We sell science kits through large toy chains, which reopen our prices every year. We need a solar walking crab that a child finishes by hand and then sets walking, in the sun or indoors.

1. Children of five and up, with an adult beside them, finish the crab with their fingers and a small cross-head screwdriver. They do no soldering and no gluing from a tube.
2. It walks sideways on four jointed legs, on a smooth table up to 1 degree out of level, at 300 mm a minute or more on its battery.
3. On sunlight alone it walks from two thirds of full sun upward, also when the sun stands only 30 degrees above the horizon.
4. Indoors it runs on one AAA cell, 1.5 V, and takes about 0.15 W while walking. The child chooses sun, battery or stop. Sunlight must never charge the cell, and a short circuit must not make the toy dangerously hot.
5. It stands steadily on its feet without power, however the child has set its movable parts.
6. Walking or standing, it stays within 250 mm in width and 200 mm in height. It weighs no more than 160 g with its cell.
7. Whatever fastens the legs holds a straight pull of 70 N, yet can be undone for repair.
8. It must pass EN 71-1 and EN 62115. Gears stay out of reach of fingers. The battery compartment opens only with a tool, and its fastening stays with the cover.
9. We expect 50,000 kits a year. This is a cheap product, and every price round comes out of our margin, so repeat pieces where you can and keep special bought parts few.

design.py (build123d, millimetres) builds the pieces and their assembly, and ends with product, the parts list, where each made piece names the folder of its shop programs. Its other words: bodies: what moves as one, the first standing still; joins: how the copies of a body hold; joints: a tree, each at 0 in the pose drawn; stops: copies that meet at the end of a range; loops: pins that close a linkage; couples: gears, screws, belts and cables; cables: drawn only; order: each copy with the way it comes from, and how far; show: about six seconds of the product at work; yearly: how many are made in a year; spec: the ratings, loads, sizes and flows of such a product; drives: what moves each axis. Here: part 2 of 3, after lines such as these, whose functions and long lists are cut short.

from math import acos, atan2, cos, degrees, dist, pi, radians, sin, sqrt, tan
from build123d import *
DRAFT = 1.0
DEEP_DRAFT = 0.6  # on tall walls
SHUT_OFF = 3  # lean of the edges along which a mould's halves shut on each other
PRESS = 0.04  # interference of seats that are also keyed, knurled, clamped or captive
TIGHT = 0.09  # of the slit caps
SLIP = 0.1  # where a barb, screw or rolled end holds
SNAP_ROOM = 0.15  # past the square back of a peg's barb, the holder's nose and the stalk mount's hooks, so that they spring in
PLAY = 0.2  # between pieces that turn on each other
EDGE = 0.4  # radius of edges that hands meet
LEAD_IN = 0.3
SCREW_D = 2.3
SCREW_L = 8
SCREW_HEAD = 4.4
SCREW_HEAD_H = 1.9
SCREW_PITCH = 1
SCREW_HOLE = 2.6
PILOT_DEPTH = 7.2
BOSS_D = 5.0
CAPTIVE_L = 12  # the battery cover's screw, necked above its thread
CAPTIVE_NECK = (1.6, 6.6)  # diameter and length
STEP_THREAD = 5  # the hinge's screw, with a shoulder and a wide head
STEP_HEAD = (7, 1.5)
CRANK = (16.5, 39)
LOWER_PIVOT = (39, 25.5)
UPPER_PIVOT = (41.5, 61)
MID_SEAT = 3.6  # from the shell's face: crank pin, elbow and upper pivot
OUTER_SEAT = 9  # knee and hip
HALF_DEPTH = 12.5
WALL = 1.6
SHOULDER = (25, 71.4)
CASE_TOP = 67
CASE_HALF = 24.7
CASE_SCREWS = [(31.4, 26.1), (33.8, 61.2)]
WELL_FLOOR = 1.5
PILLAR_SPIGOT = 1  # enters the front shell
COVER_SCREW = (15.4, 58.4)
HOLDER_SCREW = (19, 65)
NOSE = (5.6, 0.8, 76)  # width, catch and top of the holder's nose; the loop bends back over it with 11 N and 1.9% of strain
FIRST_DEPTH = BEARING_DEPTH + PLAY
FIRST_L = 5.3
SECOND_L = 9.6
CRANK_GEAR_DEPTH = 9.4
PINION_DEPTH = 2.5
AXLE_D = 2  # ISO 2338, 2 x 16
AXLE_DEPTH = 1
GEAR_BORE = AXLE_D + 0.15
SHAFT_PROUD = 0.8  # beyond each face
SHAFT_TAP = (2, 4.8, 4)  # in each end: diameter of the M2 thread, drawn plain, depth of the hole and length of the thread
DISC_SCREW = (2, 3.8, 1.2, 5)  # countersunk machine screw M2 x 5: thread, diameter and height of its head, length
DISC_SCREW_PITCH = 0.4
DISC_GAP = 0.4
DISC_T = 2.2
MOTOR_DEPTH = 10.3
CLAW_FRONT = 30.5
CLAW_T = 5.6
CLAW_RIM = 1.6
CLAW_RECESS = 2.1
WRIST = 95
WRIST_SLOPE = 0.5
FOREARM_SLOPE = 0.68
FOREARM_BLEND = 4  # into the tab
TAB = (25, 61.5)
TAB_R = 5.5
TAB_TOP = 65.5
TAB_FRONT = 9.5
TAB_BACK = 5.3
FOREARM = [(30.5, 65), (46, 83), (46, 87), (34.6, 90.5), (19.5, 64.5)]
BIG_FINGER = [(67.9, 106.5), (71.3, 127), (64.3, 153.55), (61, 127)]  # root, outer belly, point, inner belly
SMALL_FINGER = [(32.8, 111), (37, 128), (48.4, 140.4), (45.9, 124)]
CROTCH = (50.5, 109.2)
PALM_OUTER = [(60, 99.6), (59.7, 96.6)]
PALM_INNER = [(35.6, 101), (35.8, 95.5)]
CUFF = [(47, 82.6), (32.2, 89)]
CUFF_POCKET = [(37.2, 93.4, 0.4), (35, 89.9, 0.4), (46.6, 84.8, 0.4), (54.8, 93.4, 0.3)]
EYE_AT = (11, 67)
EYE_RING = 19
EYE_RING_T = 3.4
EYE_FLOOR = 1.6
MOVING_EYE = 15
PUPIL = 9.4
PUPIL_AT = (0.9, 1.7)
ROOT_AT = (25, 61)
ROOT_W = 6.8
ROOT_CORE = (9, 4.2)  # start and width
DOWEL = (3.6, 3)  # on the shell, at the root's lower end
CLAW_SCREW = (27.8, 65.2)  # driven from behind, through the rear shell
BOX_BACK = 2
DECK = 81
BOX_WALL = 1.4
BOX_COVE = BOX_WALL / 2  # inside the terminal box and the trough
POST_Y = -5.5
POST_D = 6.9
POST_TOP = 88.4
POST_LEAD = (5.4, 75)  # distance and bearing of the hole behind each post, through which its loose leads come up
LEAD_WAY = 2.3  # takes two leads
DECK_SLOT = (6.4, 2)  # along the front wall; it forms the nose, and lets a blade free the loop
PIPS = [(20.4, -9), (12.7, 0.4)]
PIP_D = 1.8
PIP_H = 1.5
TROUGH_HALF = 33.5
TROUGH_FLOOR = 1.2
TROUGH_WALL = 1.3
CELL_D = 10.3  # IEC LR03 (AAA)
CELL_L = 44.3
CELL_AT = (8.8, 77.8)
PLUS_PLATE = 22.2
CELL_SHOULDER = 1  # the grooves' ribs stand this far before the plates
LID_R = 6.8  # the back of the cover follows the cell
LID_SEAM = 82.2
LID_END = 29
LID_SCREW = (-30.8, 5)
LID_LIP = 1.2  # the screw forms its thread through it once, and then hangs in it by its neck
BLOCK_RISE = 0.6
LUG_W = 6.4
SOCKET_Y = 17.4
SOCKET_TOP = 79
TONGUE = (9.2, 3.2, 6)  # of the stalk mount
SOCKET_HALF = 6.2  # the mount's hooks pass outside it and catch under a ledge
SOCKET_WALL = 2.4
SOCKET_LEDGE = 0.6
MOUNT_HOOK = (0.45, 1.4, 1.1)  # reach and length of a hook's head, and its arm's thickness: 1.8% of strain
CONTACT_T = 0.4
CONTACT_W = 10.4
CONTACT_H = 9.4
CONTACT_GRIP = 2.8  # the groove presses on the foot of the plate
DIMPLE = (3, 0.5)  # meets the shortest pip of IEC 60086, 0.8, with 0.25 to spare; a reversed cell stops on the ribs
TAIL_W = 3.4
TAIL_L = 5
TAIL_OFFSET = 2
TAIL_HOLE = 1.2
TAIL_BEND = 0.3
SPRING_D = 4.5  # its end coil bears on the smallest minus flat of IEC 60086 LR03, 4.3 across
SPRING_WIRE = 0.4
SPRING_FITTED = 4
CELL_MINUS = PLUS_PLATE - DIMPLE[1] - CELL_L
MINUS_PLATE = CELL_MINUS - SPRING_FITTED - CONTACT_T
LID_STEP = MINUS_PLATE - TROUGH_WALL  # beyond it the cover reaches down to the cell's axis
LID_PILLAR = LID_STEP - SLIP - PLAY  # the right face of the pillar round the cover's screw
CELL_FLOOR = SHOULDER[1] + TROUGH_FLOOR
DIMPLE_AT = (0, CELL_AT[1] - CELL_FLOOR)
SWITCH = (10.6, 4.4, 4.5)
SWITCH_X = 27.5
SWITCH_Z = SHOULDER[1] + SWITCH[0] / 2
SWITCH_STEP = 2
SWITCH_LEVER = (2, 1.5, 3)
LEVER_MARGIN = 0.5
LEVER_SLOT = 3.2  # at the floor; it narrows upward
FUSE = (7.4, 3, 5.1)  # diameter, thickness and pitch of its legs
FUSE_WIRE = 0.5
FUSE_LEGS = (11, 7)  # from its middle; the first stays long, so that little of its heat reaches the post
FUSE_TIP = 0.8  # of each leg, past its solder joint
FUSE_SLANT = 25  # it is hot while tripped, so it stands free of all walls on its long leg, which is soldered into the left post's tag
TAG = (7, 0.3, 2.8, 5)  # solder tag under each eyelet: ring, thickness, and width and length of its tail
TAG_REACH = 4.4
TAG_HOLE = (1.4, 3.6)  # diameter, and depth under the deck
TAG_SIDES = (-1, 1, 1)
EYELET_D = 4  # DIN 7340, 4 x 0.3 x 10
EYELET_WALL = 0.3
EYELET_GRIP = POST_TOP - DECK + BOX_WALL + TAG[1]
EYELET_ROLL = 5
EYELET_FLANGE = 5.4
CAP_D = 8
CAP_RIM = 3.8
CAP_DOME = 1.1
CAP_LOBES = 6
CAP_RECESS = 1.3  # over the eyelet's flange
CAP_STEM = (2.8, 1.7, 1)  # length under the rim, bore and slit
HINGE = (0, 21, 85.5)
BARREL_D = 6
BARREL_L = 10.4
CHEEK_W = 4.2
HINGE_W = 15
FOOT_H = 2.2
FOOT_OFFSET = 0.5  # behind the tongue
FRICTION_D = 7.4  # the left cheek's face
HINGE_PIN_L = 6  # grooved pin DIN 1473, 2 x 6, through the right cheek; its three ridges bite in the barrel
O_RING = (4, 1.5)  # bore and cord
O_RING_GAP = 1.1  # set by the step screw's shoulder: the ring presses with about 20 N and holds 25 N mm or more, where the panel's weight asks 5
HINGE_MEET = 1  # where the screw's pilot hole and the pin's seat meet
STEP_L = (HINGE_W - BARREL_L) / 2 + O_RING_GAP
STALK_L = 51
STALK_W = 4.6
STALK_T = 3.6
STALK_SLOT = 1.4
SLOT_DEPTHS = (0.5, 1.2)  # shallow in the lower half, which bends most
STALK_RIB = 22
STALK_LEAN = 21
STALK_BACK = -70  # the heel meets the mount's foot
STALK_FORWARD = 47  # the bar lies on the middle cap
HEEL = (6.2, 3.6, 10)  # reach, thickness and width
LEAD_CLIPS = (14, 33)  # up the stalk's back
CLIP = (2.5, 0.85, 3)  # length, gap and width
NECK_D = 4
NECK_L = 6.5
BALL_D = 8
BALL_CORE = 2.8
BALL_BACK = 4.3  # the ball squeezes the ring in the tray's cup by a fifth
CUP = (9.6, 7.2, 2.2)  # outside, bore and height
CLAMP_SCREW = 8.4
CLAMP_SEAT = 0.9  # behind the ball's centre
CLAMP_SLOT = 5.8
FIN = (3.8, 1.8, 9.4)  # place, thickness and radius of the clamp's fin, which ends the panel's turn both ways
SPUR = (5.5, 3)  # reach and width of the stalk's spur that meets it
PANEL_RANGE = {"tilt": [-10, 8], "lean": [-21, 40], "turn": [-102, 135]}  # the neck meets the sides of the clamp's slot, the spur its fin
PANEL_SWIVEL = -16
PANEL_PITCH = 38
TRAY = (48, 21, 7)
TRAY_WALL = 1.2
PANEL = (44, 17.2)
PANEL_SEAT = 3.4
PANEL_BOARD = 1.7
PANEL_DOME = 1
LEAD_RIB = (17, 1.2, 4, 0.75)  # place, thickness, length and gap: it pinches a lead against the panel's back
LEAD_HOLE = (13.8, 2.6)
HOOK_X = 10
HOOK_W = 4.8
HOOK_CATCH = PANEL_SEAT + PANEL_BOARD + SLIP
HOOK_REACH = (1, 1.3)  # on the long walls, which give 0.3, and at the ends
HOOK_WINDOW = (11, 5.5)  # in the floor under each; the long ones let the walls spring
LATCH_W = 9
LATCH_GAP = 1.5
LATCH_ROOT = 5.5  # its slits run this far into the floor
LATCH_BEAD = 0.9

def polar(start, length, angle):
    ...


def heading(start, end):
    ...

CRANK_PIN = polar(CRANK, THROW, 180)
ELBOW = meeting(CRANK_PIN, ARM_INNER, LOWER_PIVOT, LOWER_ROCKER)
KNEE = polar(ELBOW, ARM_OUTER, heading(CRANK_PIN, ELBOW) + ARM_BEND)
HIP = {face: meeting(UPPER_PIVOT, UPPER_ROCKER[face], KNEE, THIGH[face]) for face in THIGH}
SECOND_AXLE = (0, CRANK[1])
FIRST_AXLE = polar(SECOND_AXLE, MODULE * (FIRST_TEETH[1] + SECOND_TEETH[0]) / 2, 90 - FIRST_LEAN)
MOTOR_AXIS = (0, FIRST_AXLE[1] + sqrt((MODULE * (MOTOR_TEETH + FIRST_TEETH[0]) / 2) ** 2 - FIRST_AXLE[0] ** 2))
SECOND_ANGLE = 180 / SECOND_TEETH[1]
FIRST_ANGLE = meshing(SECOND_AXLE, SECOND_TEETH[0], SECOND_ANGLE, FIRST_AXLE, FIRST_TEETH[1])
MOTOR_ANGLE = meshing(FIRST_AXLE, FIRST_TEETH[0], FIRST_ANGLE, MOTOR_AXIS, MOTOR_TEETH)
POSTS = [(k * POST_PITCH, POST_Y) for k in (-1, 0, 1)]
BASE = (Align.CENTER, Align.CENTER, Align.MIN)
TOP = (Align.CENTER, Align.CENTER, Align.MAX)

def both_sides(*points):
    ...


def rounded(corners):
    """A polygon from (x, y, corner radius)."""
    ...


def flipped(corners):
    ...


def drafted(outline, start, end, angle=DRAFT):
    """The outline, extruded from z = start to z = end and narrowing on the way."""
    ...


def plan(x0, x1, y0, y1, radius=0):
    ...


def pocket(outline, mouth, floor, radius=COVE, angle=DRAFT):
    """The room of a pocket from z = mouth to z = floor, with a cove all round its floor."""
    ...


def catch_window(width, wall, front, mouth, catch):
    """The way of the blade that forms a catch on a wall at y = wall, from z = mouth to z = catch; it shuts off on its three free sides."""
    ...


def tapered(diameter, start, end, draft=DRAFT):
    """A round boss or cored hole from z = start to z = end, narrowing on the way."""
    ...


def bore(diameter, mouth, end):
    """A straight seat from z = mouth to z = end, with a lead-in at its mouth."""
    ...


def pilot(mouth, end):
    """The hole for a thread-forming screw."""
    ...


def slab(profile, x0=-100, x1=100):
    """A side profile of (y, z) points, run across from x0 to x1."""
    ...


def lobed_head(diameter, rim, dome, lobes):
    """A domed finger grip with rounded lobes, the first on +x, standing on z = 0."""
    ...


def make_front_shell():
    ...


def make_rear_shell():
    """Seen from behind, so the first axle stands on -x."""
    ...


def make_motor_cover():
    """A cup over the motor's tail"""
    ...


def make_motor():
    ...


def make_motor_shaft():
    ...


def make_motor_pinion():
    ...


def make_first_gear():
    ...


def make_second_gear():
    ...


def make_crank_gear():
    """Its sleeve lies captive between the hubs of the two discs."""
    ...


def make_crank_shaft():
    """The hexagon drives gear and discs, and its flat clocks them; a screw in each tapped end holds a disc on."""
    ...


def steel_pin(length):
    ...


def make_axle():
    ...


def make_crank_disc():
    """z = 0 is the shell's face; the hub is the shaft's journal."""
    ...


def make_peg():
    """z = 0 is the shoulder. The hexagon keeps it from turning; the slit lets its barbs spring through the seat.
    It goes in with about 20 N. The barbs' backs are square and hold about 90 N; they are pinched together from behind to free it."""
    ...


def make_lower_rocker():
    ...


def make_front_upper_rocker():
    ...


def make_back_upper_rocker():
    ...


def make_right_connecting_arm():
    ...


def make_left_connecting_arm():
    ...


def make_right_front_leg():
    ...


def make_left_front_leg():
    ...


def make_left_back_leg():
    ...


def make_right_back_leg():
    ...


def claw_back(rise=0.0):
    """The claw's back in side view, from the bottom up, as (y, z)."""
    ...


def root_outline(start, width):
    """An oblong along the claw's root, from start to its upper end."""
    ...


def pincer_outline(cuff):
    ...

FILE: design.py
def make_right_claw():
    with BuildSketch() as hand:
        add(pincer_outline(CUFF))
        for corner, radius in ((BIG_FINGER[2], 1.6), (SMALL_FINGER[2], 1.4), (CROTCH, 0.8), *[(p, 1) for p in (BIG_FINGER[0], SMALL_FINGER[0], *PALM_OUTER, *PALM_INNER, *CUFF)]):
            fillet(hand.vertices().sort_by_distance((*corner, 0))[0], radius)
    with BuildSketch() as recess:
        add(pincer_outline(CUFF))
        offset(amount=-CLAW_RIM, kind=Kind.INTERSECTION)
        add(plan(0, 100, WRIST + CLAW_RIM, 170), mode=Mode.INTERSECT)
        for point in (BIG_FINGER[2], SMALL_FINGER[2]):
            fillet(recess.vertices().sort_by_distance((*point, 0))[0], 0.8)
    with BuildSketch() as forearm:
        add(rounded([(x, y, 0) for x, y in FOREARM] + [(TAB[0] - TAB_R, TAB[1], 0), (TAB[0] + TAB_R, TAB[1], 0)]))
        with Locations(TAB):
            Circle(TAB_R)
    with BuildPart() as pincer:
        add(drafted(hand.sketch, CLAW_FRONT / 2, CLAW_FRONT, DEEP_DRAFT))
        fillet(pincer.faces().sort_by(Axis.Z)[-1].edges(), EDGE)
        add(slab(claw_back()[1:] + [(170, CLAW_FRONT + 1), (WRIST + 1 / WRIST_SLOPE, CLAW_FRONT + 1), (TAB_TOP, CLAW_FRONT - WRIST_SLOPE * (WRIST - TAB_TOP))]), mode=Mode.INTERSECT)
        add(drafted(recess.sketch, CLAW_FRONT, CLAW_FRONT - CLAW_RECESS), mode=Mode.SUBTRACT)
        add(drafted(recess.sketch, CLAW_FRONT - CLAW_T, CLAW_FRONT - CLAW_T + CLAW_RECESS), mode=Mode.SUBTRACT)
    with BuildPart() as arm:
        add(drafted(forearm.sketch, TAB_BACK, CLAW_FRONT, DEEP_DRAFT))
        with BuildSketch(Plane.YZ):
            Polygon(*claw_back()[:3], (WRIST, TAB_FRONT + FOREARM_SLOPE * (WRIST - TAB_TOP)), (TAB_TOP, TAB_FRONT), (40, TAB_FRONT), align=None)
            fillet(vertices().sort_by_distance((TAB_TOP, TAB_FRONT, 0))[0], FOREARM_BLEND)
        extrude(amount=100, dir=(1, 0, 0), mode=Mode.INTERSECT)
    with BuildPart() as root:
        add(drafted(root_outline(0, ROOT_W + 0.2), CLAW_FRONT / 2, 0, DEEP_DRAFT))
        add(slab(claw_back(1) + [(170, 0), (40, 0)]), mode=Mode.INTERSECT)
    with BuildPart() as pocket:
        add(drafted(rounded(CUFF_POCKET), CLAW_FRONT, CLAW_FRONT / 2, DEEP_DRAFT))
        add(slab(claw_back(3) + [(170, 0), (40, 0)]), mode=Mode.SUBTRACT)
    with BuildPart() as ring:
        with Locations(EYE_AT):
            add(tapered(EYE_RING, TAB_BACK, TAB_BACK + EYE_RING_T))
            add(tapered(MOVING_EYE + 0.5, TAB_BACK + EYE_RING_T, TAB_BACK + EYE_FLOOR), mode=Mode.SUBTRACT)
        fillet(ring.faces().sort_by(Axis.Z)[-1].edges(), 0.6)
    with BuildPart() as cores:  # they follow the forearm's slope
        add(drafted(root_outline(*ROOT_CORE), 0, CLAW_FRONT / 2))
        with Locations(ROOT_AT):
            add(tapered(DOWEL[0] + SLIP, 0, CLAW_FRONT / 2))
        add(slab(claw_back(TAB_FRONT - TAB_BACK - 2) + [(170, 0), (40, 0)]), mode=Mode.INTERSECT)
    with BuildPart() as claw:
        add([pincer.part, arm.part, root.part, ring.part])
        add([pocket.part, cores.part], mode=Mode.SUBTRACT)
        with Locations(CLAW_SCREW):
            add(pilot(0, PILOT_DEPTH), mode=Mode.SUBTRACT)
    return claw.part


def make_left_claw():
    return mirror(make_right_claw(), Plane.YZ)


def make_eye_white():
    with BuildPart() as white:
        Cylinder(MOVING_EYE / 2, 1.2, align=BASE)
    return white.part


def make_eye_pupil():
    with BuildPart() as pupil:
        Cylinder(PUPIL / 2, 0.3, align=BASE)
    return pupil.part


def make_eye_dome():
    with BuildPart() as dome:
        with BuildSketch(Plane.XZ):
            Ellipse(MOVING_EYE / 2, 2)
            Ellipse(MOVING_EYE / 2 - 0.25, 1.75, mode=Mode.SUBTRACT)
            Rectangle(MOVING_EYE, MOVING_EYE, align=Align.MIN, mode=Mode.INTERSECT)
        revolve(axis=Axis.Z)
    return dome.part


# ---- Battery holder
def hood(inset, x0, x1, rise=0.0):
    """The trough's section, square in front and round behind, run from x0 to x1."""
    radius, centre = LID_R - inset, (CELL_AT[0], CELL_AT[1] + rise)
    with BuildPart() as section:
        with BuildSketch(Plane.YZ.offset(x0)):
            with BuildLine():
                Polyline(polar(centre, radius, 90), (-20, centre[1] + radius), (-20, 60), (centre[0] + radius, 60), polar(centre, radius, 0))
                CenterArc(centre, radius, 0, 90)
            make_face()
        extrude(amount=x1 - x0, dir=(1, 0, 0))
    return section.part


def deck_slot():
    inner = BOX_WALL - HALF_DEPTH
    return catch_window(DECK_SLOT[0], inner, inner + DECK_SLOT[1], DECK, NOSE[2])


def lever_slot():
    """In the trough's right end, open below"""
    top = SWITCH_Z + SWITCH_STEP + SWITCH_LEVER[0] / 2 + LEVER_MARGIN
    return drafted(plan(SWITCH_X + 1, TROUGH_HALF + 0.6, CELL_AT[0] - LEVER_SLOT / 2, CELL_AT[0] + LEVER_SLOT / 2), SHOULDER[1], top, SHUT_OFF)[0]


def under_trough():
    """The room behind the terminal box's side walls"""
    foot = BOX_BACK - (SHOULDER[1] - CASE_TOP) * tan(radians(SHUT_OFF))
    return slab([(foot, CASE_TOP), (50, CASE_TOP), (50, SHOULDER[1]), (BOX_BACK, SHOULDER[1])])


def lid_reach(end, back=50):
    """All that lies left of x = end at the height of the cell's axis; its faces lean outward from there up."""
    return drafted(plan(-60, end, -30, back), CELL_AT[1], 100, -SHUT_OFF)[0]


def lid_room():
    """What the cover takes from the trough."""
    with BuildPart() as room:
        add(lid_reach(LID_END - SLIP))
        add(hood(TROUGH_WALL + 0.1, -40, 40).split(Plane.XY.offset(LID_SEAM), Keep.BOTTOM), mode=Mode.SUBTRACT)
        add(lid_reach(LID_STEP - SLIP))
    return room.part


def make_battery_holder():
    floor, top = SHOULDER[1], CELL_AT[1] + LID_R + BLOCK_RISE
    near, far = BOX_BACK + TROUGH_WALL, CELL_AT[0] + LID_R - TROUGH_WALL
    with BuildPart() as switch_room:  # cored from below
        wire_way = PLUS_PLATE + CONTACT_T + TROUGH_WALL
        with BuildSketch() as rooms:
            add(plan(wire_way, SWITCH_X - 1.2, near, far, 0.4))
            add(plan(wire_way + 1, SWITCH_X + 1, CELL_AT[0] - 1.1, CELL_AT[0] + 1.1))
            add(plan(SWITCH_X - 0.12, SWITCH_X + SWITCH[2] + 0.12, CELL_AT[0] - SWITCH[1] / 2 - 0.12, CELL_AT[0] + SWITCH[1] / 2 + 0.12))
            add(plan(SWITCH_X, TROUGH_HALF - BOX_WALL, near, near + 2, 0.4))
            add(plan(SWITCH_X, TROUGH_HALF - BOX_WALL, far - 2, far, 0.4))
        add(drafted(rooms.sketch, floor, top, DEEP_DRAFT))
        add(hood(TROUGH_WALL, 0, 40, BLOCK_RISE), mode=Mode.INTERSECT)
        add(drafted(plan(LID_END + 2.2, TROUGH_HALF, near, far), top, floor + SWITCH[0] + SLIP), mode=Mode.SUBTRACT)  # ledge that keeps the selector down
    with BuildPart() as lugs:
        for x, z in both_sides(HOLDER_SCREW):
            add(drafted(plan(x - LUG_W / 2, x + LUG_W / 2, HALF_DEPTH, HALF_DEPTH + WALL + 0.1), floor, z - LUG_W / 2, DEEP_DRAFT))
        chamfer(lugs.edges().filter_by(Axis.Y).group_by(Axis.Z)[0], 1.6)
        with Locations(*[Pos(x, HALF_DEPTH, z) * Rot(90, 0, 0) for x, z in both_sides(HOLDER_SCREW)]):
            Cylinder(SCREW_HOLE / 2, 6, mode=Mode.SUBTRACT)
    with BuildPart() as box:
        add(drafted(rounded([(-CASE_HALF, -HALF_DEPTH, 1.2), (CASE_HALF, -HALF_DEPTH, 1.2), (CASE_HALF, near - 0.5, 0), (-CASE_HALF, near - 0.5, 0)]), CASE_TOP, DECK, DEEP_DRAFT))
        fillet([edge for edge in box.faces().sort_by(Axis.Z)[-1].edges() if edge.center().Y < 0], EDGE)
        add(under_trough(), mode=Mode.SUBTRACT)
    with BuildPart() as holder:
        add(drafted(plan(-TROUGH_HALF, TROUGH_HALF, BOX_BACK, CELL_AT[0] + LID_R, 1.2), floor, top + 1, DEEP_DRAFT))
        add(hood(0, -40, 40, BLOCK_RISE), mode=Mode.INTERSECT)
        add(lid_room(), mode=Mode.SUBTRACT)
        add([box.part, lugs.part])
        add(pocket(plan(BOX_WALL - CASE_HALF, CASE_HALF - BOX_WALL, BOX_WALL - HALF_DEPTH, BOX_BACK + 0.25, BOX_COVE + PLAY), CASE_TOP, DECK - BOX_WALL, BOX_COVE, DEEP_DRAFT), mode=Mode.SUBTRACT)
        with Locations(*POSTS):  # terminal posts
            add(tapered(POST_D, DECK, POST_TOP, DEEP_DRAFT))
            add([tapered(EYELET_D + SLIP + PLAY, DECK - BOX_WALL, POST_TOP - 2, DEEP_DRAFT), bore(EYELET_D + SLIP, POST_TOP, POST_TOP - 2)], mode=Mode.SUBTRACT)
        with Locations(*[polar(post, *POST_LEAD) for post in POSTS]):
            add(tapered(LEAD_WAY, DECK, DECK - BOX_WALL), mode=Mode.SUBTRACT)
        with Locations(*PIPS):
            add(tapered(PIP_D, DECK, DECK + PIP_H))
        inner, tip = BOX_WALL - HALF_DEPTH, WALL + NOSE[1] - HALF_DEPTH
        add(slab([(inner - PLAY, NOSE[2]), (tip, NOSE[2]), (tip, NOSE[2] - 0.8), (inner - PLAY, NOSE[2] - 3.4)], -NOSE[0] / 2, NOSE[0] / 2))
        add(deck_slot(), mode=Mode.SUBTRACT)
        # room for the cell, a groove for each contact and a way for the minus plate's dimple
        add(pocket(plan(MINUS_PLATE + CONTACT_T + CELL_SHOULDER, PLUS_PLATE - CELL_SHOULDER, near, far, BOX_COVE + PLAY), LID_SEAM, CELL_FLOOR, BOX_COVE, DEEP_DRAFT), mode=Mode.SUBTRACT)
        add(drafted(plan(MINUS_PLATE + 0.1, PLUS_PLATE + CONTACT_T - 0.1, near + 1.2, far - 1.2), LID_SEAM, CELL_FLOOR, DEEP_DRAFT), mode=Mode.SUBTRACT)
        dimple = DIMPLE[0] / 2 + DIMPLE[1] + PLAY
        add(drafted(plan(LID_STEP - 0.4, MINUS_PLATE + 0.3, CELL_AT[0] - dimple, CELL_AT[0] + dimple), LID_SEAM, CELL_AT[1] - dimple, DEEP_DRAFT), mode=Mode.SUBTRACT)
        for x in (MINUS_PLATE + CONTACT_T / 2, PLUS_PLATE + CONTACT_T / 2):
            with Locations((x, CELL_AT[0], CELL_FLOOR)):
                Box(CONTACT_T, CONTACT_W - PRESS, CONTACT_GRIP, align=BASE, mode=Mode.SUBTRACT)
                add(drafted(plan(-CONTACT_T / 2 - 0.1, CONTACT_T / 2 + 0.1, near - CELL_AT[0], far - CELL_AT[0]), LID_SEAM - CELL_FLOOR, CONTACT_GRIP, DEEP_DRAFT), mode=Mode.SUBTRACT)
                with Locations((-0.3 * x / abs(x), -TAIL_OFFSET)):
                    Box(CONTACT_T + 0.6, TAIL_W + 0.2, TROUGH_FLOOR, align=TOP, mode=Mode.SUBTRACT)
        add(drafted(plan(BOX_WALL - TROUGH_HALF, LID_STEP - PLAY, LID_SCREW[1] + BOSS_D / 2, far, 0.5), CELL_AT[1], CELL_FLOOR, DEEP_DRAFT), mode=Mode.SUBTRACT)
        with Locations(LID_SCREW):
            add(pilot(CELL_AT[1], floor), mode=Mode.SUBTRACT)
        add(switch_room.part, mode=Mode.SUBTRACT)
        add(lever_slot(), mode=Mode.SUBTRACT)
        # socket for the stalk mount
        for half, end in ((SOCKET_HALF, SOCKET_TOP), (SOCKET_HALF - SOCKET_LEDGE, floor)):
            add(drafted(plan(-half, half, far + 0.3, SOCKET_Y + TONGUE[1] / 2 + SOCKET_WALL, 0.5), SOCKET_TOP - TONGUE[2], end, DEEP_DRAFT))
        add(drafted(plan(-SOCKET_HALF, SOCKET_HALF, far, SOCKET_Y - TONGUE[1] / 2), CELL_AT[1], SOCKET_TOP, -DRAFT), mode=Mode.SUBTRACT)  # clears the cover's back edge
        with Locations((0, SOCKET_Y, SOCKET_TOP)):
            Box(TONGUE[0] + SLIP / 2, TONGUE[1] + SLIP / 2, TONGUE[2], align=TOP, mode=Mode.SUBTRACT)
            add(drafted(plan(-TONGUE[0] / 2 - SLIP / 2, TONGUE[0] / 2 + SLIP / 2, -TONGUE[1] / 2 - SLIP, TONGUE[1] / 2 + SLIP), floor - SOCKET_TOP, -TONGUE[2]), mode=Mode.SUBTRACT)
    return holder.part

def under_lid():
    """The room under the cover's roof and front edge, run on past both ends."""
    inner = BOX_BACK + TROUGH_WALL
    with BuildPart() as room:
        add(hood(TROUGH_WALL, -60, 60))
        add(drafted(plan(-70, 70, -30, inner), LID_SEAM, 100, -SHUT_OFF), mode=Mode.SUBTRACT)
    return room.part


def make_battery_cover():
    """Undone, its screw draws up into the pillar at the left end and stays there, and the cover slides off."""
    start, end, top = 0.15 - TROUGH_HALF, LID_END - 0.3, CELL_AT[1] + LID_R
    with BuildPart() as room:
        add(under_lid())
        add(drafted(plan(-70, start + TROUGH_WALL, -30, 30), top, 50, DEEP_DRAFT), mode=Mode.SUBTRACT)  # end wall
        add(lid_reach(LID_PILLAR, LID_SCREW[1] + BOSS_D / 2), mode=Mode.SUBTRACT)  # the screw's pillar
    with BuildPart() as cover:
        add(drafted(rounded([(start, BOX_BACK + 0.05, 1.1), (end, BOX_BACK + 0.05, 0), (end, 20, 0), (start, 20, 0)]), CELL_AT[1], 90, DEEP_DRAFT))
        add(hood(0, -40, 40), mode=Mode.INTERSECT)
        add(room.part, mode=Mode.SUBTRACT)
        with Locations((LID_END, CELL_AT[0], LID_SEAM + 0.1)):  # tongue under the end block
            Box(4, 3.6, 1.2, align=BASE)
        with Locations(LID_SCREW):
            add([tapered(SCREW_HOLE + SLIP, CELL_AT[1], top - LID_LIP), pilot(top, top - LID_LIP)], mode=Mode.SUBTRACT)
    return cover.part


def contact_corners():
    """The plate stands on y = 0, its solder tail hangs below: (x, y, corner radius)."""
    half, left, right = CONTACT_W / 2, -TAIL_OFFSET - TAIL_W / 2, -TAIL_OFFSET + TAIL_W / 2
    return [(half, 0, 0.3), (half, CONTACT_H, 4.6), (-half, CONTACT_H, 4.6), (-half, 0, 0.3), (left, 0, 0.2), (left, -TAIL_L, 1), (right, -TAIL_L, 1), (right, 0, 0.2)]


def contact_blank():
    with BuildPart() as contact:
        with BuildSketch():
            add(rounded(contact_corners()))
            with Locations((-TAIL_OFFSET, TAIL_W / 2 - TAIL_L)):
                Circle(TAIL_HOLE / 2, mode=Mode.SUBTRACT)
        extrude(amount=CONTACT_T, dir=(0, 0, 1))
        with Locations(DIMPLE_AT):
            add(tapered(DIMPLE[0] + 2 * DIMPLE[1], 0, -DIMPLE[1], 45))
            add(tapered(DIMPLE[0] + 2 * DIMPLE[1], CONTACT_T, CONTACT_T - DIMPLE[1], 45), mode=Mode.SUBTRACT)
    return contact.part


def make_battery_contact():
    """Once the plate stands in its groove, the tail is bent over under the holder's floor."""
    bend, taken = Axis((0, -TROUGH_FLOOR, -TAIL_BEND), (1, 0, 0)), pi / 2 * (TAIL_BEND + CONTACT_T / 2)
    tail = contact_blank().split(Plane.XZ.offset(TROUGH_FLOOR + taken), Keep.TOP)
    with BuildPart() as contact:
        add(contact_blank())
        split(bisect_by=Plane.XZ.offset(TROUGH_FLOOR), keep=Keep.BOTTOM)
        revolve(contact.faces().sort_by(Axis.Y)[0], bend, 90)
        add(tail.moved(Pos(0, taken, 0)).rotate(bend, 90))
    return contact.part


def make_battery_spring():
    with BuildPart() as spring:
        Cylinder(SPRING_D / 2, SPRING_FITTED, align=BASE)
        Cylinder(SPRING_D / 2 - SPRING_WIRE, SPRING_FITTED, align=BASE, mode=Mode.SUBTRACT)
    return spring.part


def make_cell():
    with BuildPart() as cell:
        Cylinder(CELL_D / 2, CELL_L - 1.2, align=BASE)
        fillet(cell.edges().filter_by(GeomType.CIRCLE), 0.5)
        Cylinder(3.7 / 2, CELL_L, align=BASE)
    return cell.part


def make_selector():
    with BuildPart() as body:
        Box(*SWITCH, align=BASE)
        with Locations((0, 0, SWITCH[2])):
            Box(SWITCH_LEVER[0] + 2 * SWITCH_STEP, SWITCH_LEVER[1] + 0.2, 1, align=TOP, mode=Mode.SUBTRACT)
        with GridLocations(SWITCH_STEP, 0, 4, 1):
            Box(0.6, 0.4, 3, align=TOP)
    return body.part


def make_selector_lever():
    with BuildPart() as lever:
        Box(SWITCH_LEVER[0], SWITCH_LEVER[1], SWITCH_LEVER[2] + 0.95, align=BASE)
    return lever.part


def make_fuse():
    with BuildPart() as fuse:
        Cylinder(FUSE[0] / 2, FUSE[1], align=TOP)
        fillet(fuse.edges().filter_by(GeomType.CIRCLE), 0.8)
        for side, length in zip((-1, 1), FUSE_LEGS):
            with Locations(Pos(side * FUSE[2] / 2, 0, -FUSE[1] / 2) * Rot(90, 0, 0)):
                Cylinder(FUSE_WIRE / 2, length, align=BASE)
    return fuse.part


def make_eyelet():
    """Its lower end is rolled over the solder tag, under the deck."""
    with BuildPart() as eyelet:
        Cylinder(EYELET_D / 2, EYELET_GRIP, align=TOP)
        with Locations((0, 0, -EYELET_GRIP)):
            Cylinder(EYELET_ROLL / 2, EYELET_WALL, align=TOP)
        Cylinder(EYELET_FLANGE / 2, EYELET_WALL, align=BASE)
        Cylinder(EYELET_D / 2 - EYELET_WALL, 3 * EYELET_GRIP, mode=Mode.SUBTRACT)
    return eyelet.part


def make_solder_tag():
    """Its ring hangs from z = 0, and its tail is bent down on +x."""
    ring, thickness, width, length = TAG
    with BuildPart() as tag:
        Cylinder(ring / 2, thickness, align=TOP)
        add(slab([(-width / 2, 0), (width / 2, 0), (width / 2, -thickness), (-width / 2, -thickness)], 0, TAG_REACH))
        with BuildSketch(Plane.YZ.offset(TAG_REACH)):
            add(rounded([(-width / 2, 0, 0), (-width / 2, -length, 1), (width / 2, -length, 1), (width / 2, 0, 0)]))
            with Locations((0, -TAG_HOLE[1])):
                Circle(TAG_HOLE[0] / 2, mode=Mode.SUBTRACT)
        extrude(amount=thickness, dir=(-1, 0, 0))
        Cylinder((EYELET_D + SLIP) / 2, thickness, align=TOP, mode=Mode.SUBTRACT)
    return tag.part


def cap_notch():
    """The way for the leads under a cap's rim"""
    return drafted(plan(-LEAD_WAY / 2, LEAD_WAY / 2, 0, CAP_D), 0, CAP_RECESS)


def make_terminal_cap():
    """The leads enter by the notch on +y. The slit stem draws their bare strands down into the eyelet and springs against them; it goes in and out with 10 to 20 N."""
    stem, (length, core, slit) = EYELET_D - 2 * EYELET_WALL + TIGHT, CAP_STEM
    with BuildPart() as cap:
        add(lobed_head(CAP_D, CAP_RIM, CAP_DOME, CAP_LOBES))
        add([tapered(EYELET_FLANGE + PLAY, 0, CAP_RECESS), *cap_notch()], mode=Mode.SUBTRACT)
        with Locations((0, 0, CAP_RECESS)):
            Cylinder(stem / 2, CAP_RECESS + length, align=TOP)
        chamfer(cap.faces().sort_by(Axis.Z)[0].edges(), LEAD_IN)
        add(tapered(core, -length, CAP_RIM - 0.5, DEEP_DRAFT), mode=Mode.SUBTRACT)
        add(drafted(plan(-EYELET_D / 2, EYELET_D / 2, -slit / 2, slit / 2), -length, CAP_RECESS, DEEP_DRAFT), mode=Mode.SUBTRACT)
    return cap.part


# ---- Stalk and panel
def make_stalk_mount():
    """The hinge's axis is x; the tongue stands in the holder's socket, and two hooks keep it there. The left cheek is the friction face."""
    foot = (SOCKET_Y - HINGE[1], SOCKET_TOP - HINGE[2])
    middle, inner, catch = foot[0] + FOOT_OFFSET, SOCKET_HALF + SLIP / 2, -TONGUE[2] - SNAP_ROOM
    nose, end, outer = inner - MOUNT_HOOK[0], catch - MOUNT_HOOK[1], inner + MOUNT_HOOK[2]
    hook = [(x, z, 0) for x, z in ((inner, 0), (inner, catch), (nose, catch), (nose, catch - LEAD_IN), (inner + SLIP, end), (outer, end), (outer, -1.5), (HINGE_W / 2, 0))]
    with BuildPart() as mount:
        with BuildSketch(Plane.YZ):
            Circle(BARREL_D / 2)
            SlotCenterPoint((middle / 2, (foot[1] + CHEEK_W / 2) / 2), (0, 0), CHEEK_W - 0.2)
        extrude(amount=HINGE_W / 2, both=True)
        with BuildSketch(Plane.YZ):
            Circle(FRICTION_D / 2)
        extrude(amount=-HINGE_W / 2)
        with Locations((PLAY / 4, 0, foot[1])):
            Box(BARREL_L + PLAY / 2, 20, 20, align=BASE, mode=Mode.SUBTRACT)
        with Locations((0, middle, foot[1])):
            Box(HINGE_W, CHEEK_W, FOOT_H, align=BASE)
        with Locations((0, *foot)):
            Box(*TONGUE, align=TOP)
        chamfer(mount.faces().sort_by(Axis.Z)[0].edges(), LEAD_IN)
        with BuildSketch(Plane((0, *foot), (1, 0, 0), (0, -1, 0))):
            add([rounded(hook), rounded(flipped(hook))])
        extrude(amount=TONGUE[1] / 2, both=True)
        with Locations(Rot(0, 90, 0)):  # eyes for the step screw and the pin
            add([bore(O_RING[0] + PLAY, -HINGE_W / 2, 0), bore(GEAR_BORE, HINGE_W / 2, 0)], mode=Mode.SUBTRACT)
    return mount.part


def make_hinge_pin():
    return steel_pin(HINGE_PIN_L)


def make_friction_ring():
    with BuildPart() as ring:
        Torus(sum(O_RING) / 2, O_RING[1] / 2)
    return ring.part


def make_stalk():
    """The hinge's axis is z, the ball lies on +y."""
    bar, heel_face = STALK_L - NECK_L, SOCKET_Y + FOOT_OFFSET + CHEEK_W / 2 - HINGE[1]
    with BuildPart() as stalk:
        for side in (1, -1):
            add(tapered(BARREL_D, 0, side * BARREL_L / 2))
            add(drafted(plan(-STALK_T / 2, STALK_T / 2, 0, bar, 0.5), 0, side * STALK_W / 2))
            for (start, end), depth in zip(((BARREL_D / 2 + 0.8, STALK_RIB - 0.8), (STALK_RIB + 0.8, bar - SPUR[1] - 1)), SLOT_DEPTHS):
                add(drafted(plan(-STALK_SLOT / 2, STALK_SLOT / 2, start, end, 0.5), side * STALK_W / 2, side * (STALK_W / 2 - depth)), mode=Mode.SUBTRACT)
            with Locations(Rot(0, 0, -90 - STALK_LEAN - STALK_BACK)):
                add(drafted(plan(0, HEEL[0], heel_face, heel_face + HEEL[1], 0.5), 0, side * HEEL[2] / 2, DEEP_DRAFT))
        add(drafted(plan(-SPUR[1] / 2, SPUR[1] / 2, bar - SPUR[1] - SLIP, bar - SLIP, 0.5), 0, -SPUR[0]))
        with Locations(*[(STALK_T / 2, height) for height in LEAD_CLIPS]):  # a lead is pressed in on each side
            Box(2 * CLIP[1], CLIP[0], 1)
            with Locations((CLIP[1] + 0.5, 0)):
                Box(1, CLIP[0], CLIP[2])
        with Locations(Pos(0, STALK_L, 0) * Rot(90, 0, 0)):
            Cylinder(NECK_D / 2, NECK_L + 1, align=BASE)
        with Locations((0, STALK_L)):
            Sphere(BALL_D / 2)
            for side in (1, -1):
                add(tapered(BALL_CORE, side * BALL_D / 2, side * 0.8), mode=Mode.SUBTRACT)
        add([pilot(-BARREL_L / 2, HINGE_MEET), bore(AXLE_D - PRESS / 2, BARREL_L / 2, HINGE_MEET)], mode=Mode.SUBTRACT)
    return stalk.part


def hook_places():
    """Each hook's place on the inside of the tray's wall, with +y pointing into the tray, its reach and its window."""
    x, y = TRAY[0] / 2 - TRAY_WALL, TRAY[1] / 2 - TRAY_WALL
    walls = [Pos(a * HOOK_X, b * y) * Rot(0, 0, 90 + 90 * b) for a in (1, -1) for b in (1, -1)], [Pos(a * x, 0) * Rot(0, 0, 90 * a) for a in (1, -1)]
    return [(place, reach, window) for places, reach, window in zip(walls, HOOK_REACH, HOOK_WINDOW) for place in places]


def hook_windows():
    """Through the floor, up to each hook's catch."""
    return [place * catch_window(window, -0.05, reach + 0.4, 0, HOOK_CATCH) for place, reach, window in hook_places()]


def latch_slits(inner):
    """Each slit is drafted from the rim inside a leaning plane in the wall, and from the back outside it."""
    x, middle, (mouth, end) = TRAY[0] / 2, (LATCH_W + LATCH_GAP) / 2, (TRAY[2], 0) if inner else (0, TRAY[2])
    parting = Plane((-x, 0, TRAY[2]), z_dir=(cos(radians(SHUT_OFF)), 0, sin(radians(SHUT_OFF))))
    slits = [drafted(plan(-x - 1, LATCH_ROOT - x, y - LATCH_GAP / 2, y + LATCH_GAP / 2), mouth, end, DEEP_DRAFT)[0] for y in (middle, -middle)]
    return [slit.split(parting, Keep.TOP if inner else Keep.BOTTOM) for slit in slits]


def make_panel_tray():
    """z = 0 is its back."""
    x, y, height = TRAY[0] / 2, TRAY[1] / 2, TRAY[2]
    catch, boss_end = HOOK_CATCH, -BALL_BACK - CLAMP_SEAT
    with BuildPart() as tray:
        add(drafted(plan(-x, x, -y, y, 0.4), height, 0, DEEP_DRAFT))
        add(drafted(plan(TRAY_WALL - x, x - TRAY_WALL, TRAY_WALL - y, y - TRAY_WALL), height, TRAY_WALL, DEEP_DRAFT), mode=Mode.SUBTRACT)
        with Locations(Pos(LATCH_BEAD / 3 - x, 0, height - LATCH_BEAD) * Rot(90, 0, 0)):  # the latch's thumb bead
            Cylinder(LATCH_BEAD - SLIP / 2, LATCH_W + LATCH_GAP)
        for place, reach, _ in hook_places():
            with Locations(place):
                add(slab([(-0.3, catch), (reach, catch), (reach, catch + 0.4), (reach - 0.6, height), (-0.3, height)], -HOOK_W / 2, HOOK_W / 2))
        add(hook_windows() + latch_slits(inner=True) + latch_slits(inner=False), mode=Mode.SUBTRACT)
        for a in (1, -1):  # corner pads that carry and centre the panel
            for b in (1, -1):
                add(drafted(plan(*sorted((a * (PANEL[0] / 2 - 1.2), a * (x - 0.6))), *sorted((b * (PANEL[1] / 2 - 1.2), b * (y - 0.6)))), TRAY_WALL, catch - 0.8))
        with Locations((0, 0, PANEL_SEAT)):
            Box(PANEL[0] + 0.1, PANEL[1] + 0.1, PANEL_BOARD, align=BASE, mode=Mode.SUBTRACT)
        add(tapered(CUP[0], 0, -CUP[2]))  # cup for the ball's ring, and bosses for the clamp
        add(tapered(CUP[1] + SLIP, -CUP[2], 0), mode=Mode.SUBTRACT)
        with Locations(*both_sides((CLAMP_SCREW, 0))):
            add([tapered(BOSS_D - 0.2, 0, boss_end), tapered(BOSS_D - 0.2, TRAY_WALL, PANEL_SEAT)])
            add(pilot(boss_end, boss_end + PILOT_DEPTH), mode=Mode.SUBTRACT)
        with Locations(*both_sides((LEAD_RIB[0], 0))):
            add(drafted(plan(-LEAD_RIB[1] / 2, LEAD_RIB[1] / 2, -LEAD_RIB[2] / 2, LEAD_RIB[2] / 2), TRAY_WALL, PANEL_SEAT - LEAD_RIB[3]))
        with Locations(*both_sides((LEAD_HOLE[0], 0))):
            add(tapered(LEAD_HOLE[1], 0, TRAY_WALL), mode=Mode.SUBTRACT)
    return tray.part


def make_ball_clamp():
    """The origin is the ball's centre. It is screwed down hard on the tray's bosses, so the ring alone sets the friction; the stalk's neck swings in the slot"""
    with BuildPart() as clamp:
        Sphere(BALL_D / 2 + BOX_WALL)
        split(bisect_by=Plane.XY.offset(CLAMP_SEAT), keep=Keep.TOP)
        with BuildSketch(Plane.XY.offset(CLAMP_SEAT)):
            RectangleRounded(2 * CLAMP_SCREW + BOSS_D + 0.6, BALL_D + 4, 3)
        extrude(amount=WALL, taper=DRAFT)
        with BuildPart(mode=Mode.PRIVATE) as fin:
            add(drafted(plan(-FIN[0] - FIN[1], -FIN[0], -2 * FIN[2], 2 * FIN[2]), CLAMP_SEAT, FIN[2] + 1, DEEP_DRAFT))
            Cylinder(FIN[2], 2 * CLAMP_SCREW, rotation=(0, 90, 0), mode=Mode.INTERSECT)
        add(fin.part)
        Sphere(BALL_D / 2, mode=Mode.SUBTRACT)
        add(drafted(plan(-CLAMP_SLOT / 2, CLAMP_SLOT / 2, -BALL_D - 2, NECK_D / 2 + 0.3, 2), BALL_D, 0), mode=Mode.SUBTRACT)
        with Locations(*both_sides((CLAMP_SCREW, 0))):
            Cylinder(SCREW_HOLE / 2, BALL_D, align=BASE, mode=Mode.SUBTRACT)
    return clamp.part


def make_solar_panel():
    """The board with its epoxy pillow."""
    with BuildPart() as panel:
        with BuildSketch():
            RectangleRounded(*PANEL, 0.8)
        extrude(amount=PANEL_BOARD)
        with BuildSketch(Plane.XY.offset(PANEL_BOARD)):
            RectangleRounded(PANEL[0] - 1.4, PANEL[1] - 1.4, 1.2)
        extrude(amount=PANEL_DOME - 0.3, taper=30)
    return panel.part


def make_solar_cell():
    with BuildPart() as cell:
        with BuildSketch():
            RectangleRounded(PANEL[0] - 2.4, PANEL[1] - 2.4, 0.8)
        extrude(amount=0.3, taper=45)
    return cell.part


def make_solar_conductor():
    """The cell's one bus bar, its two solder spots and its collector fingers."""
    with BuildPart() as conductor:
        with BuildSketch():
            Rectangle(0.9, PANEL[1] - 3)
            with GridLocations(0, PANEL[1] - 4.2, 1, 2):
                Circle(0.6)
            with GridLocations(0, 1.3, 1, 11):
                Rectangle(PANEL[0] - 8, 0.12)
        extrude(amount=0.05)
    return conductor.part


def screw_with(head, height, length, shank=None):
    """A thread-forming screw with a cross recess; shank is the diameter and length of a plain part under its head."""
    plain = shank[1] if shank else 0
    with BuildPart() as screw:
        Cylinder(head / 2, height, align=BASE)
        fillet(screw.edges().group_by(Axis.Z)[-1], 0.8)
        if shank:
            Cylinder(shank[0] / 2, plain, align=TOP)
        with Locations((0, 0, -plain)):
            Cylinder(SCREW_D / 2, length - plain, align=TOP)
        chamfer(screw.edges().group_by(Axis.Z)[0], 0.9)
        with Locations((0, 0, height)):
            Box(2.4, 0.5, 1.1, align=TOP, mode=Mode.SUBTRACT)
            Box(0.5, 2.4, 1.1, align=TOP, mode=Mode.SUBTRACT)
    return screw.part


def make_screw():
    return screw_with(SCREW_HEAD, SCREW_HEAD_H, SCREW_L)


def make_captive_screw():
    return screw_with(SCREW_HEAD, SCREW_HEAD_H, CAPTIVE_L, CAPTIVE_NECK)


def make_step_screw():
    return screw_with(*STEP_HEAD, STEP_L + STEP_THREAD, (O_RING[0], STEP_L))


def make_disc_screw():
    """z = 0 is the face of its countersunk head."""
    thread, head, height, length = DISC_SCREW
    with BuildPart() as screw:
        with BuildSketch(Plane.XZ):
            Polygon((0, 0), (0, -length), (thread / 2 - 0.2, -length), (thread / 2, 0.2 - length), (thread / 2, -height), (head / 2, (head - thread) / 2 - height), (head / 2, 0), align=None)
        revolve(axis=Axis.Z)
        Box(1.9, 0.4, 0.9, align=TOP, mode=Mode.SUBTRACT)
        Box(0.4, 1.9, 0.9, align=TOP, mode=Mode.SUBTRACT)
    return screw.part


# ---- Frames
FACE = {"front": Location(Plane((0, -HALF_DEPTH, 0), (1, 0, 0), (0, -1, 0))), "back": Location(Plane((0, HALF_DEPTH, 0), (-1, 0, 0), (0, 1, 0)))}
LEGS = {"right front": ("front", 1), "left front": ("front", -1), "right back": ("back", -1), "left back": ("back", 1)}  # face, and the side as seen from that face
STALK_FRAME = Pos(*HINGE) * Rot(STALK_LEAN, 0, 0)
FRICTION_FRAME = STALK_FRAME * Rot(0, -90, 0) * Pos(0, 0, HINGE_W / 2)
BALL_FRAME = STALK_FRAME * Pos(0, 0, STALK_L) * Rot(0, 0, PANEL_SWIVEL) * Rot(PANEL_PITCH, 0, 0)
TRAY_FRAME = BALL_FRAME * Pos(0, 0, BALL_BACK)
CLAMP_FRAME = BALL_FRAME * Rot(0, 180, 0)
ALONG_X = Location(Plane((0, 0, 0), (0, 1, 0), (1, 0, 0)))
SWITCH_FRAME = Pos(SWITCH_X, CELL_AT[0], SWITCH_Z) * Rot(0, 90, 0)
TAG_RUN = DECK - BOX_WALL - TAG_HOLE[1]
FUSE_JOINT = Pos(POSTS[0][0] - TAG_REACH + TAG[1] / 2, POST_Y, TAG_RUN - (TAG_HOLE[0] - FUSE_WIRE) / 2) * Rot(0, 0, FUSE_SLANT - 90)  # the short leg lies on +x


def on_leg(name, point, level, angle=0.0):
    """A place in the linkage of that leg; angle is as on the right front leg."""
    face, hand = LEGS[name]
    return FACE[face] * Pos(hand * point[0], point[1], level) * Rot(0, 0, hand * angle)


def bar_on_leg(name, start, end, level):
    return on_leg(name, start, level, heading(start, end)) * Rot(0, 0, 90 - 90 * LEGS[name][1])


def in_case(point, depth, angle=0.0):
    """A place in the gear case, with z pointing to the back."""
    return Location(Plane((point[0], depth - HALF_DEPTH, point[1]), (cos(radians(angle)), 0, sin(radians(angle))), (0, 1, 0)))


def peg_places(name):
    """Crank pin, elbow, lower pivot, upper pivot, knee and hip, each clocked to the hexagon that holds it."""
    hip = HIP[LEGS[name][0]]
    return [on_leg(name, CRANK_PIN, MID_SEAT), on_leg(name, ELBOW, MID_SEAT, heading(LOWER_PIVOT, ELBOW)), on_leg(name, LOWER_PIVOT, 0), on_leg(name, UPPER_PIVOT, MID_SEAT),
            on_leg(name, KNEE, OUTER_SEAT, heading(CRANK_PIN, ELBOW)), on_leg(name, hip, OUTER_SEAT, heading(UPPER_PIVOT, hip))]


def arm_place(name):
    return on_leg(name, ELBOW, MID_SEAT + PLAY, heading(CRANK_PIN, ELBOW))


def leg_place(name):
    return on_leg(name, KNEE, OUTER_SEAT + PLAY, heading(KNEE, HIP[LEGS[name][0]]) - 90)


if __name__ == "__main__":
    screw, axle, peg, disc, lower_rocker = make_screw(), make_axle(), make_peg(), make_crank_disc(), make_lower_rocker()
    crank_gear, crank_shaft, contact, eyelet, cap = make_crank_gear(), make_crank_shaft(), make_battery_contact(), make_eyelet(), make_terminal_cap()
    right_arm, left_arm, front_rocker, back_rocker = make_right_connecting_arm(), make_left_connecting_arm(), make_front_upper_rocker(), make_back_upper_rocker()
    tag, ring, disc_screw = make_solder_tag(), make_friction_ring(), make_disc_screw()
    white, pupil, dome = make_eye_white(), make_eye_pupil(), make_eye_dome()
    eyes = [FACE["front"] * Pos(x, y, TAB_BACK + EYE_FLOOR) for x, y in both_sides(EYE_AT)]
    posts = [Pos(*post, POST_TOP) for post in POSTS]
    cranks = list(zip(both_sides(CRANK), (180, 0)))  # both keys point inward
    motor_place = FACE["front"] * Pos(*MOTOR_AXIS, -MOTOR_DEPTH)
    panel_place = TRAY_FRAME * Pos(0, 0, PANEL_SEAT)
    assembly = Compound(children=[
        FACE["front"] * make_front_shell(),  # Front shell-1
        FACE["back"] * make_rear_shell(),  # Rear shell-1
        FACE["back"] * Pos(*MOTOR_AXIS) * make_motor_cover(),  # Motor cover-1
        motor_place * make_motor(),  # Motor-1
        motor_place * make_motor_shaft(),  # Motor shaft-1
        in_case(MOTOR_AXIS, PINION_DEPTH, MOTOR_ANGLE) * make_motor_pinion(),  # Motor pinion-1
        in_case(FIRST_AXLE, FIRST_DEPTH, FIRST_ANGLE) * make_first_gear(),  # First gear-1
        in_case(SECOND_AXLE, FIRST_DEPTH, SECOND_ANGLE) * make_second_gear(),  # Second gear-1
        *[in_case(at, AXLE_DEPTH) * axle for at in (FIRST_AXLE, SECOND_AXLE)],  # Steel pin
        *[in_case(at, CRANK_GEAR_DEPTH, angle) * crank_gear for at, angle in cranks],  # Crank gear
        *[in_case(at, HALF_DEPTH, angle) * crank_shaft for at, angle in cranks],  # Crank shaft
        *[bar_on_leg(name, CRANK, CRANK_PIN, 0) * disc for name in LEGS],  # Crank disc
        *[on_leg(name, CRANK, DISC_GAP + DISC_T) * disc_screw for name in LEGS],  # Disc screw
        *[bar_on_leg(name, LOWER_PIVOT, ELBOW, PLAY) * lower_rocker for name in LEGS],  # Lower rocker
        *[arm_place(name) * right_arm for name in ("right front", "left back")],  # Right connecting arm
        *[arm_place(name) * left_arm for name in ("left front", "right back")],  # Left connecting arm
        *[bar_on_leg(name, UPPER_PIVOT, HIP["front"], MID_SEAT + PLAY) * front_rocker for name in ("right front", "left front")],  # Front upper rocker
        *[bar_on_leg(name, UPPER_PIVOT, HIP["back"], MID_SEAT + PLAY) * back_rocker for name in ("right back", "left back")],  # Back upper rocker
        leg_place("right front") * make_right_front_leg(),  # Right front leg-1
        leg_place("left front") * make_left_front_leg(),  # Left front leg-1
        leg_place("right back") * make_right_back_leg(),  # Right back leg-1
        leg_place("left back") * make_left_back_leg(),  # Left back leg-1
        *[place * peg for name in LEGS for place in peg_places(name)],  # Peg
        FACE["front"] * make_right_claw(),  # Right claw-1
        FACE["front"] * make_left_claw(),  # Left claw-1
        *[place * white for place in eyes],  # Eye white
        *[place * Pos(*PUPIL_AT, 1.2) * pupil for place in eyes],  # Eye pupil
        *[place * Pos(0, 0, 1.2) * dome for place in eyes],  # Eye dome
        Pos() * make_battery_holder(),  # Battery holder-1
        Pos() * make_battery_cover(),  # Battery cover-1
        *[Pos(x, CELL_AT[0], CELL_FLOOR) * ALONG_X * contact for x in (MINUS_PLATE, PLUS_PLATE)],  # Battery contact
        Pos(MINUS_PLATE + CONTACT_T, *CELL_AT) * ALONG_X * make_battery_spring(),  # Battery spring-1
        Pos(CELL_MINUS, *CELL_AT) * ALONG_X * make_cell(),  # Cell-1
        SWITCH_FRAME * make_selector(),  # Selector-1
        SWITCH_FRAME * Pos(0, 0, SWITCH[2] - 0.95) * make_selector_lever(),  # Selector lever-1
        FUSE_JOINT * Pos(FUSE[2] / 2, FUSE_LEGS[0] - FUSE_TIP, FUSE[1] / 2) * make_fuse(),  # Fuse-1
        *[place * eyelet for place in posts],  # Eyelet
        *[Pos(*post, DECK - BOX_WALL) * Rot(0, 0, 90 - 90 * side) * tag for post, side in zip(POSTS, TAG_SIDES)],  # Solder tag
        *[place * Rot(0, 0, POST_LEAD[1] - 90) * cap for place in posts],  # Terminal cap
        Pos(*HINGE) * make_stalk_mount(),  # Stalk mount-1
        STALK_FRAME * ALONG_X * make_stalk(),  # Stalk-1
        FRICTION_FRAME * Pos(0, 0, O_RING_GAP / 2) * ring,  # Friction ring-1
        FRICTION_FRAME * Pos(0, 0, O_RING_GAP) * make_step_screw(),  # Step screw-1
        FRICTION_FRAME * Pos(0, 0, -HINGE_W) * make_hinge_pin(),  # Hinge pin-1
        TRAY_FRAME * Pos(0, 0, -0.4 * O_RING[1]) * ring,  # Friction ring-2
        TRAY_FRAME * make_panel_tray(),  # Panel tray-1
        CLAMP_FRAME * make_ball_clamp(),  # Ball clamp-1
        panel_place * make_solar_panel(),  # Solar panel-1
        panel_place * Pos(0, 0, PANEL_BOARD + PANEL_DOME - 0.3) * make_solar_cell(),  # Solar cell-1
        panel_place * Pos(0, 0, PANEL_BOARD + PANEL_DOME) * make_solar_conductor(),  # Solar conductor-1
        *[FACE["front"] * Pos(x, y, PILLAR_SPIGOT + WELL_FLOOR - HALF_DEPTH) * screw for x, y in both_sides(*CASE_SCREWS)],  # Screw
        *[FACE["back"] * Pos(x, y, WALL) * screw for x, y in both_sides(COVER_SCREW)],  # Screw
        *[FACE["back"] * Pos(x, y, WALL + 0.05) * screw for x, y in both_sides(HOLDER_SCREW)],  # Screw
        Pos(*LID_SCREW, CELL_AT[1] + LID_R) * make_captive_screw(),  # Captive screw-1
        *[CLAMP_FRAME * Pos(x, y, CLAMP_SEAT + WALL) * screw for x, y in both_sides((CLAMP_SCREW, 0))],  # Screw
        *[FACE["front"] * Pos(x, y, -WALL) * Rot(180, 0, 0) * screw for x, y in both_sides(CLAW_SCREW)],  # Screw
    ])

# ---- The product
ORANGE, RED, YELLOW, WHITE = "#f2701e plastic", "#e4222b plastic", "#fdb913 plastic", "#f2f0e6 plastic"

MOULDED = {
    "Front shell": ("ABS", ORANGE), "Rear shell": ("ABS", ORANGE), "Motor cover": ("ABS", YELLOW),
    "Motor pinion": ("acetal (POM)", WHITE), "First gear": ("acetal (POM)", WHITE), "Second gear": ("acetal (POM)", WHITE), "Crank gear": ("acetal (POM)", WHITE),
    "Crank disc": ("acetal (POM)", ORANGE), "Peg": ("acetal (POM)", "#f98a1e plastic"),
    "Lower rocker": ("ABS", RED), "Front upper rocker": ("ABS", RED), "Back upper rocker": ("ABS", RED), "Right connecting arm": ("ABS", RED), "Left connecting arm": ("ABS", RED),
    "Right front leg": ("ABS", RED), "Left front leg": ("ABS", RED), "Right back leg": ("ABS", RED), "Left back leg": ("ABS", RED), "Right claw": ("ABS", RED), "Left claw": ("ABS", RED),
    "Battery holder": ("ABS", YELLOW), "Battery cover": ("ABS", YELLOW), "Terminal cap": ("PP", YELLOW),
    "Stalk mount": ("ABS", YELLOW), "Stalk": ("ABS", YELLOW), "Panel tray": ("ABS", YELLOW), "Ball clamp": ("ABS", YELLOW),
}
MOTOR = "low-current brushed solar DC motor 130, knurled shaft, 0.3 to 3 V; at 1.5 V 3380 rpm, 33 mA unloaded, 0.59 A stalled"
SELECTOR = "slide switch on-off-on, 10.6 x 4.4, 2 mm travel, 0.5 A 6 V"
SOLAR = "solar panel 0.5 V 0.09 W, one cell, 44 x 17, epoxy, with two soldered leads"
EYE = "self-adhesive moving eye 15 mm"


def self_cutting(start, end):
    return [{"male": True, "d": SCREW_D, "pitch": -SCREW_PITCH, "from": [0, 0, -start], "to": [0, 0, -end]}]


def machine_thread(male, start, end):
    return {"male": male, "d": DISC_SCREW[0], "pitch": DISC_SCREW_PITCH, "from": [0, 0, start], "to": [0, 0, end]}


PIECES = {
    **{name: {"folder": name.lower().replace(" ", "_"), "material": material, "finish": finish} for name, (material, finish) in MOULDED.items()},
    "Crank shaft": {"folder": "crank_shaft", "material": "cold-heading steel C10C", "finish": "zinc steel",
                    "threads": [machine_thread(False, side * (HALF_DEPTH + SHAFT_PROUD), side * (HALF_DEPTH + SHAFT_PROUD - SHAFT_TAP[2])) for side in (1, -1)]},
    "Disc screw": {"bought": "countersunk machine screw M2 x 5, cross recess", "material": "steel", "finish": "zinc steel", "grams": 0.14,
                   "threads": [machine_thread(True, -DISC_SCREW[2], -DISC_SCREW[3])]},
    "Battery contact": {"folder": "battery_contact", "material": "brass C260", "finish": "nickel", "set": True},
    "Battery spring": {"folder": "battery_spring", "material": "spring steel", "finish": "nickel"},
    "Screw": {"bought": "TAPPING 2.3x8"},
    "Steel pin": {"bought": "ISO2338 2x16"},
    "Hinge pin": {"bought": "grooved pin 2 x 6, DIN 1473", "material": "steel", "finish": "steel", "grams": 0.15},  # its ridges are drawn plain
    "Captive screw": {"bought": "captive thread-forming screw 2.3 x 12, neck 1.6, pan head, cross recess", "material": "steel", "finish": "zinc steel", "grams": 0.45,
                      "threads": self_cutting(CAPTIVE_NECK[1], CAPTIVE_L)},
    "Step screw": {"bought": "thread-forming step screw 2.3 x 5, shoulder 4 x 3.4, head 7, cross recess", "material": "steel", "finish": "zinc steel", "grams": 0.9,
                   "threads": self_cutting(STEP_L, STEP_L + STEP_THREAD)},
    "Friction ring": {"bought": "ORING 4x1.5"},
    "Solder tag": {"bought": "solder tag for 4 mm, bent, tinned brass", "material": "brass", "finish": "tin", "grams": 0.1},
    "Fuse": {"bought": "PTC resettable fuse, 0.5 A hold, 1 A trip, radial 7.4 x 3", "material": "epoxy", "finish": "#d9a514 plastic", "grams": 0.25},
    "Cell": {"bought": "CELL AAA", "grams": 11},
    "Eyelet": {"bought": "tubular rivet 4 x 0.3 x 10, DIN 7340, brass", "material": "brass", "finish": "brass", "grams": 0.32, "set": True},
    "Motor": {"bought": MOTOR, "material": "steel", "finish": "zinc steel", "grams": 16.6},
    "Motor shaft": {"bought": MOTOR, "material": "steel", "finish": "steel", "grams": 0.3},
    "Selector": {"bought": SELECTOR, "material": "zinc steel", "finish": "zinc steel", "grams": 0.46},
    "Selector lever": {"bought": SELECTOR, "material": "pom", "finish": "black plastic", "grams": 0.04},
    "Solar panel": {"bought": SOLAR, "material": "epoxy", "finish": "black plastic", "grams": 2.8},
    "Solar cell": {"bought": SOLAR, "material": "silicon", "finish": "#27507e plastic", "grams": 0.4},
    "Solar conductor": {"bought": SOLAR, "material": "tin", "finish": "#c9d2da plastic", "grams": 0.03},
    "Eye white": {"bought": EYE, "material": "PET", "finish": "white plastic", "grams": 0.2},
    "Eye pupil": {"bought": EYE, "material": "PET", "finish": "black plastic", "grams": 0.03},  # rolls loose under its dome; drawn at rest
    "Eye dome": {"bought": EYE, "material": "PET", "finish": "clear", "grams": 0.07},
}

DEPTHWISE = [0, 1, 0]
STALK_WAY = [0, -sin(radians(STALK_LEAN)), cos(radians(STALK_LEAN))]


def spot(frame, x=0.0, y=0.0, z=0.0):
    return list((frame * Pos(x, y, z)).position)


def way(frame, x, y, z):
    return list((frame * Pos(x, y, z)).position - frame.position)


def copies(name, *numbers):
    return [f"{name}-{number}" for number in numbers]


def hinge(name, on, at, axis=DEPTHWISE, **more):
    return {"name": name, "type": "hinge", "on": on, "moves": name, "at": list(at), "axis": axis, **more}


def put(names, source, travel=30):
    return {"put": names, "from": list(source), "travel": travel}


BODIES = {
    "body": ["Front shell-1"],
    "right crank": ["Crank shaft-1", "Crank gear-1", "Crank disc-1", "Crank disc-3", "Disc screw-1", "Disc screw-3"],
    "left crank": ["Crank shaft-2", "Crank gear-2", "Crank disc-2", "Crank disc-4", "Disc screw-2", "Disc screw-4"],
    "second gear": ["Second gear-1"],
    "first gear": ["First gear-1"],
    "rotor": ["Motor shaft-1", "Motor pinion-1"],
    "selector": ["Selector lever-1"],
    "stalk": ["Stalk-1", "Friction ring-1", "Step screw-1", "Hinge pin-1"],
    "panel": ["Panel tray-1", "Ball clamp-1", "Friction ring-2", "Solar panel-1", "Solar cell-1", "Solar conductor-1", "Screw-9", "Screw-10"],
}
JOINTS = [
    hinge("right crank", "body", spot(in_case(CRANK, HALF_DEPTH))),
    hinge("left crank", "body", spot(in_case((-CRANK[0], CRANK[1]), HALF_DEPTH))),
    hinge("second gear", "body", spot(in_case(SECOND_AXLE, FIRST_DEPTH + SECOND_L / 2))),
    hinge("first gear", "body", spot(in_case(FIRST_AXLE, FIRST_DEPTH + FIRST_L / 2))),
    hinge("rotor", "body", spot(in_case(MOTOR_AXIS, MOTOR_DEPTH))),
    {"name": "selector", "type": "slide", "on": "body", "moves": "selector", "at": spot(SWITCH_FRAME, z=SWITCH[2]), "axis": [0, 0, 1], "range": [-SWITCH_STEP, SWITCH_STEP],
     "holds_by": ["Selector-1", "Selector lever-1"]},
    hinge("stalk", "body", HINGE, [1, 0, 0], range=[STALK_BACK, STALK_FORWARD], holds_by=["Friction ring-1", "Stalk mount-1"]),
    {"name": "panel", "type": "ball", "on": "stalk", "moves": "panel", "at": spot(BALL_FRAME), "axis": STALK_WAY, "range": PANEL_RANGE, "holds_by": ["Friction ring-2", "Stalk-1"]},
]
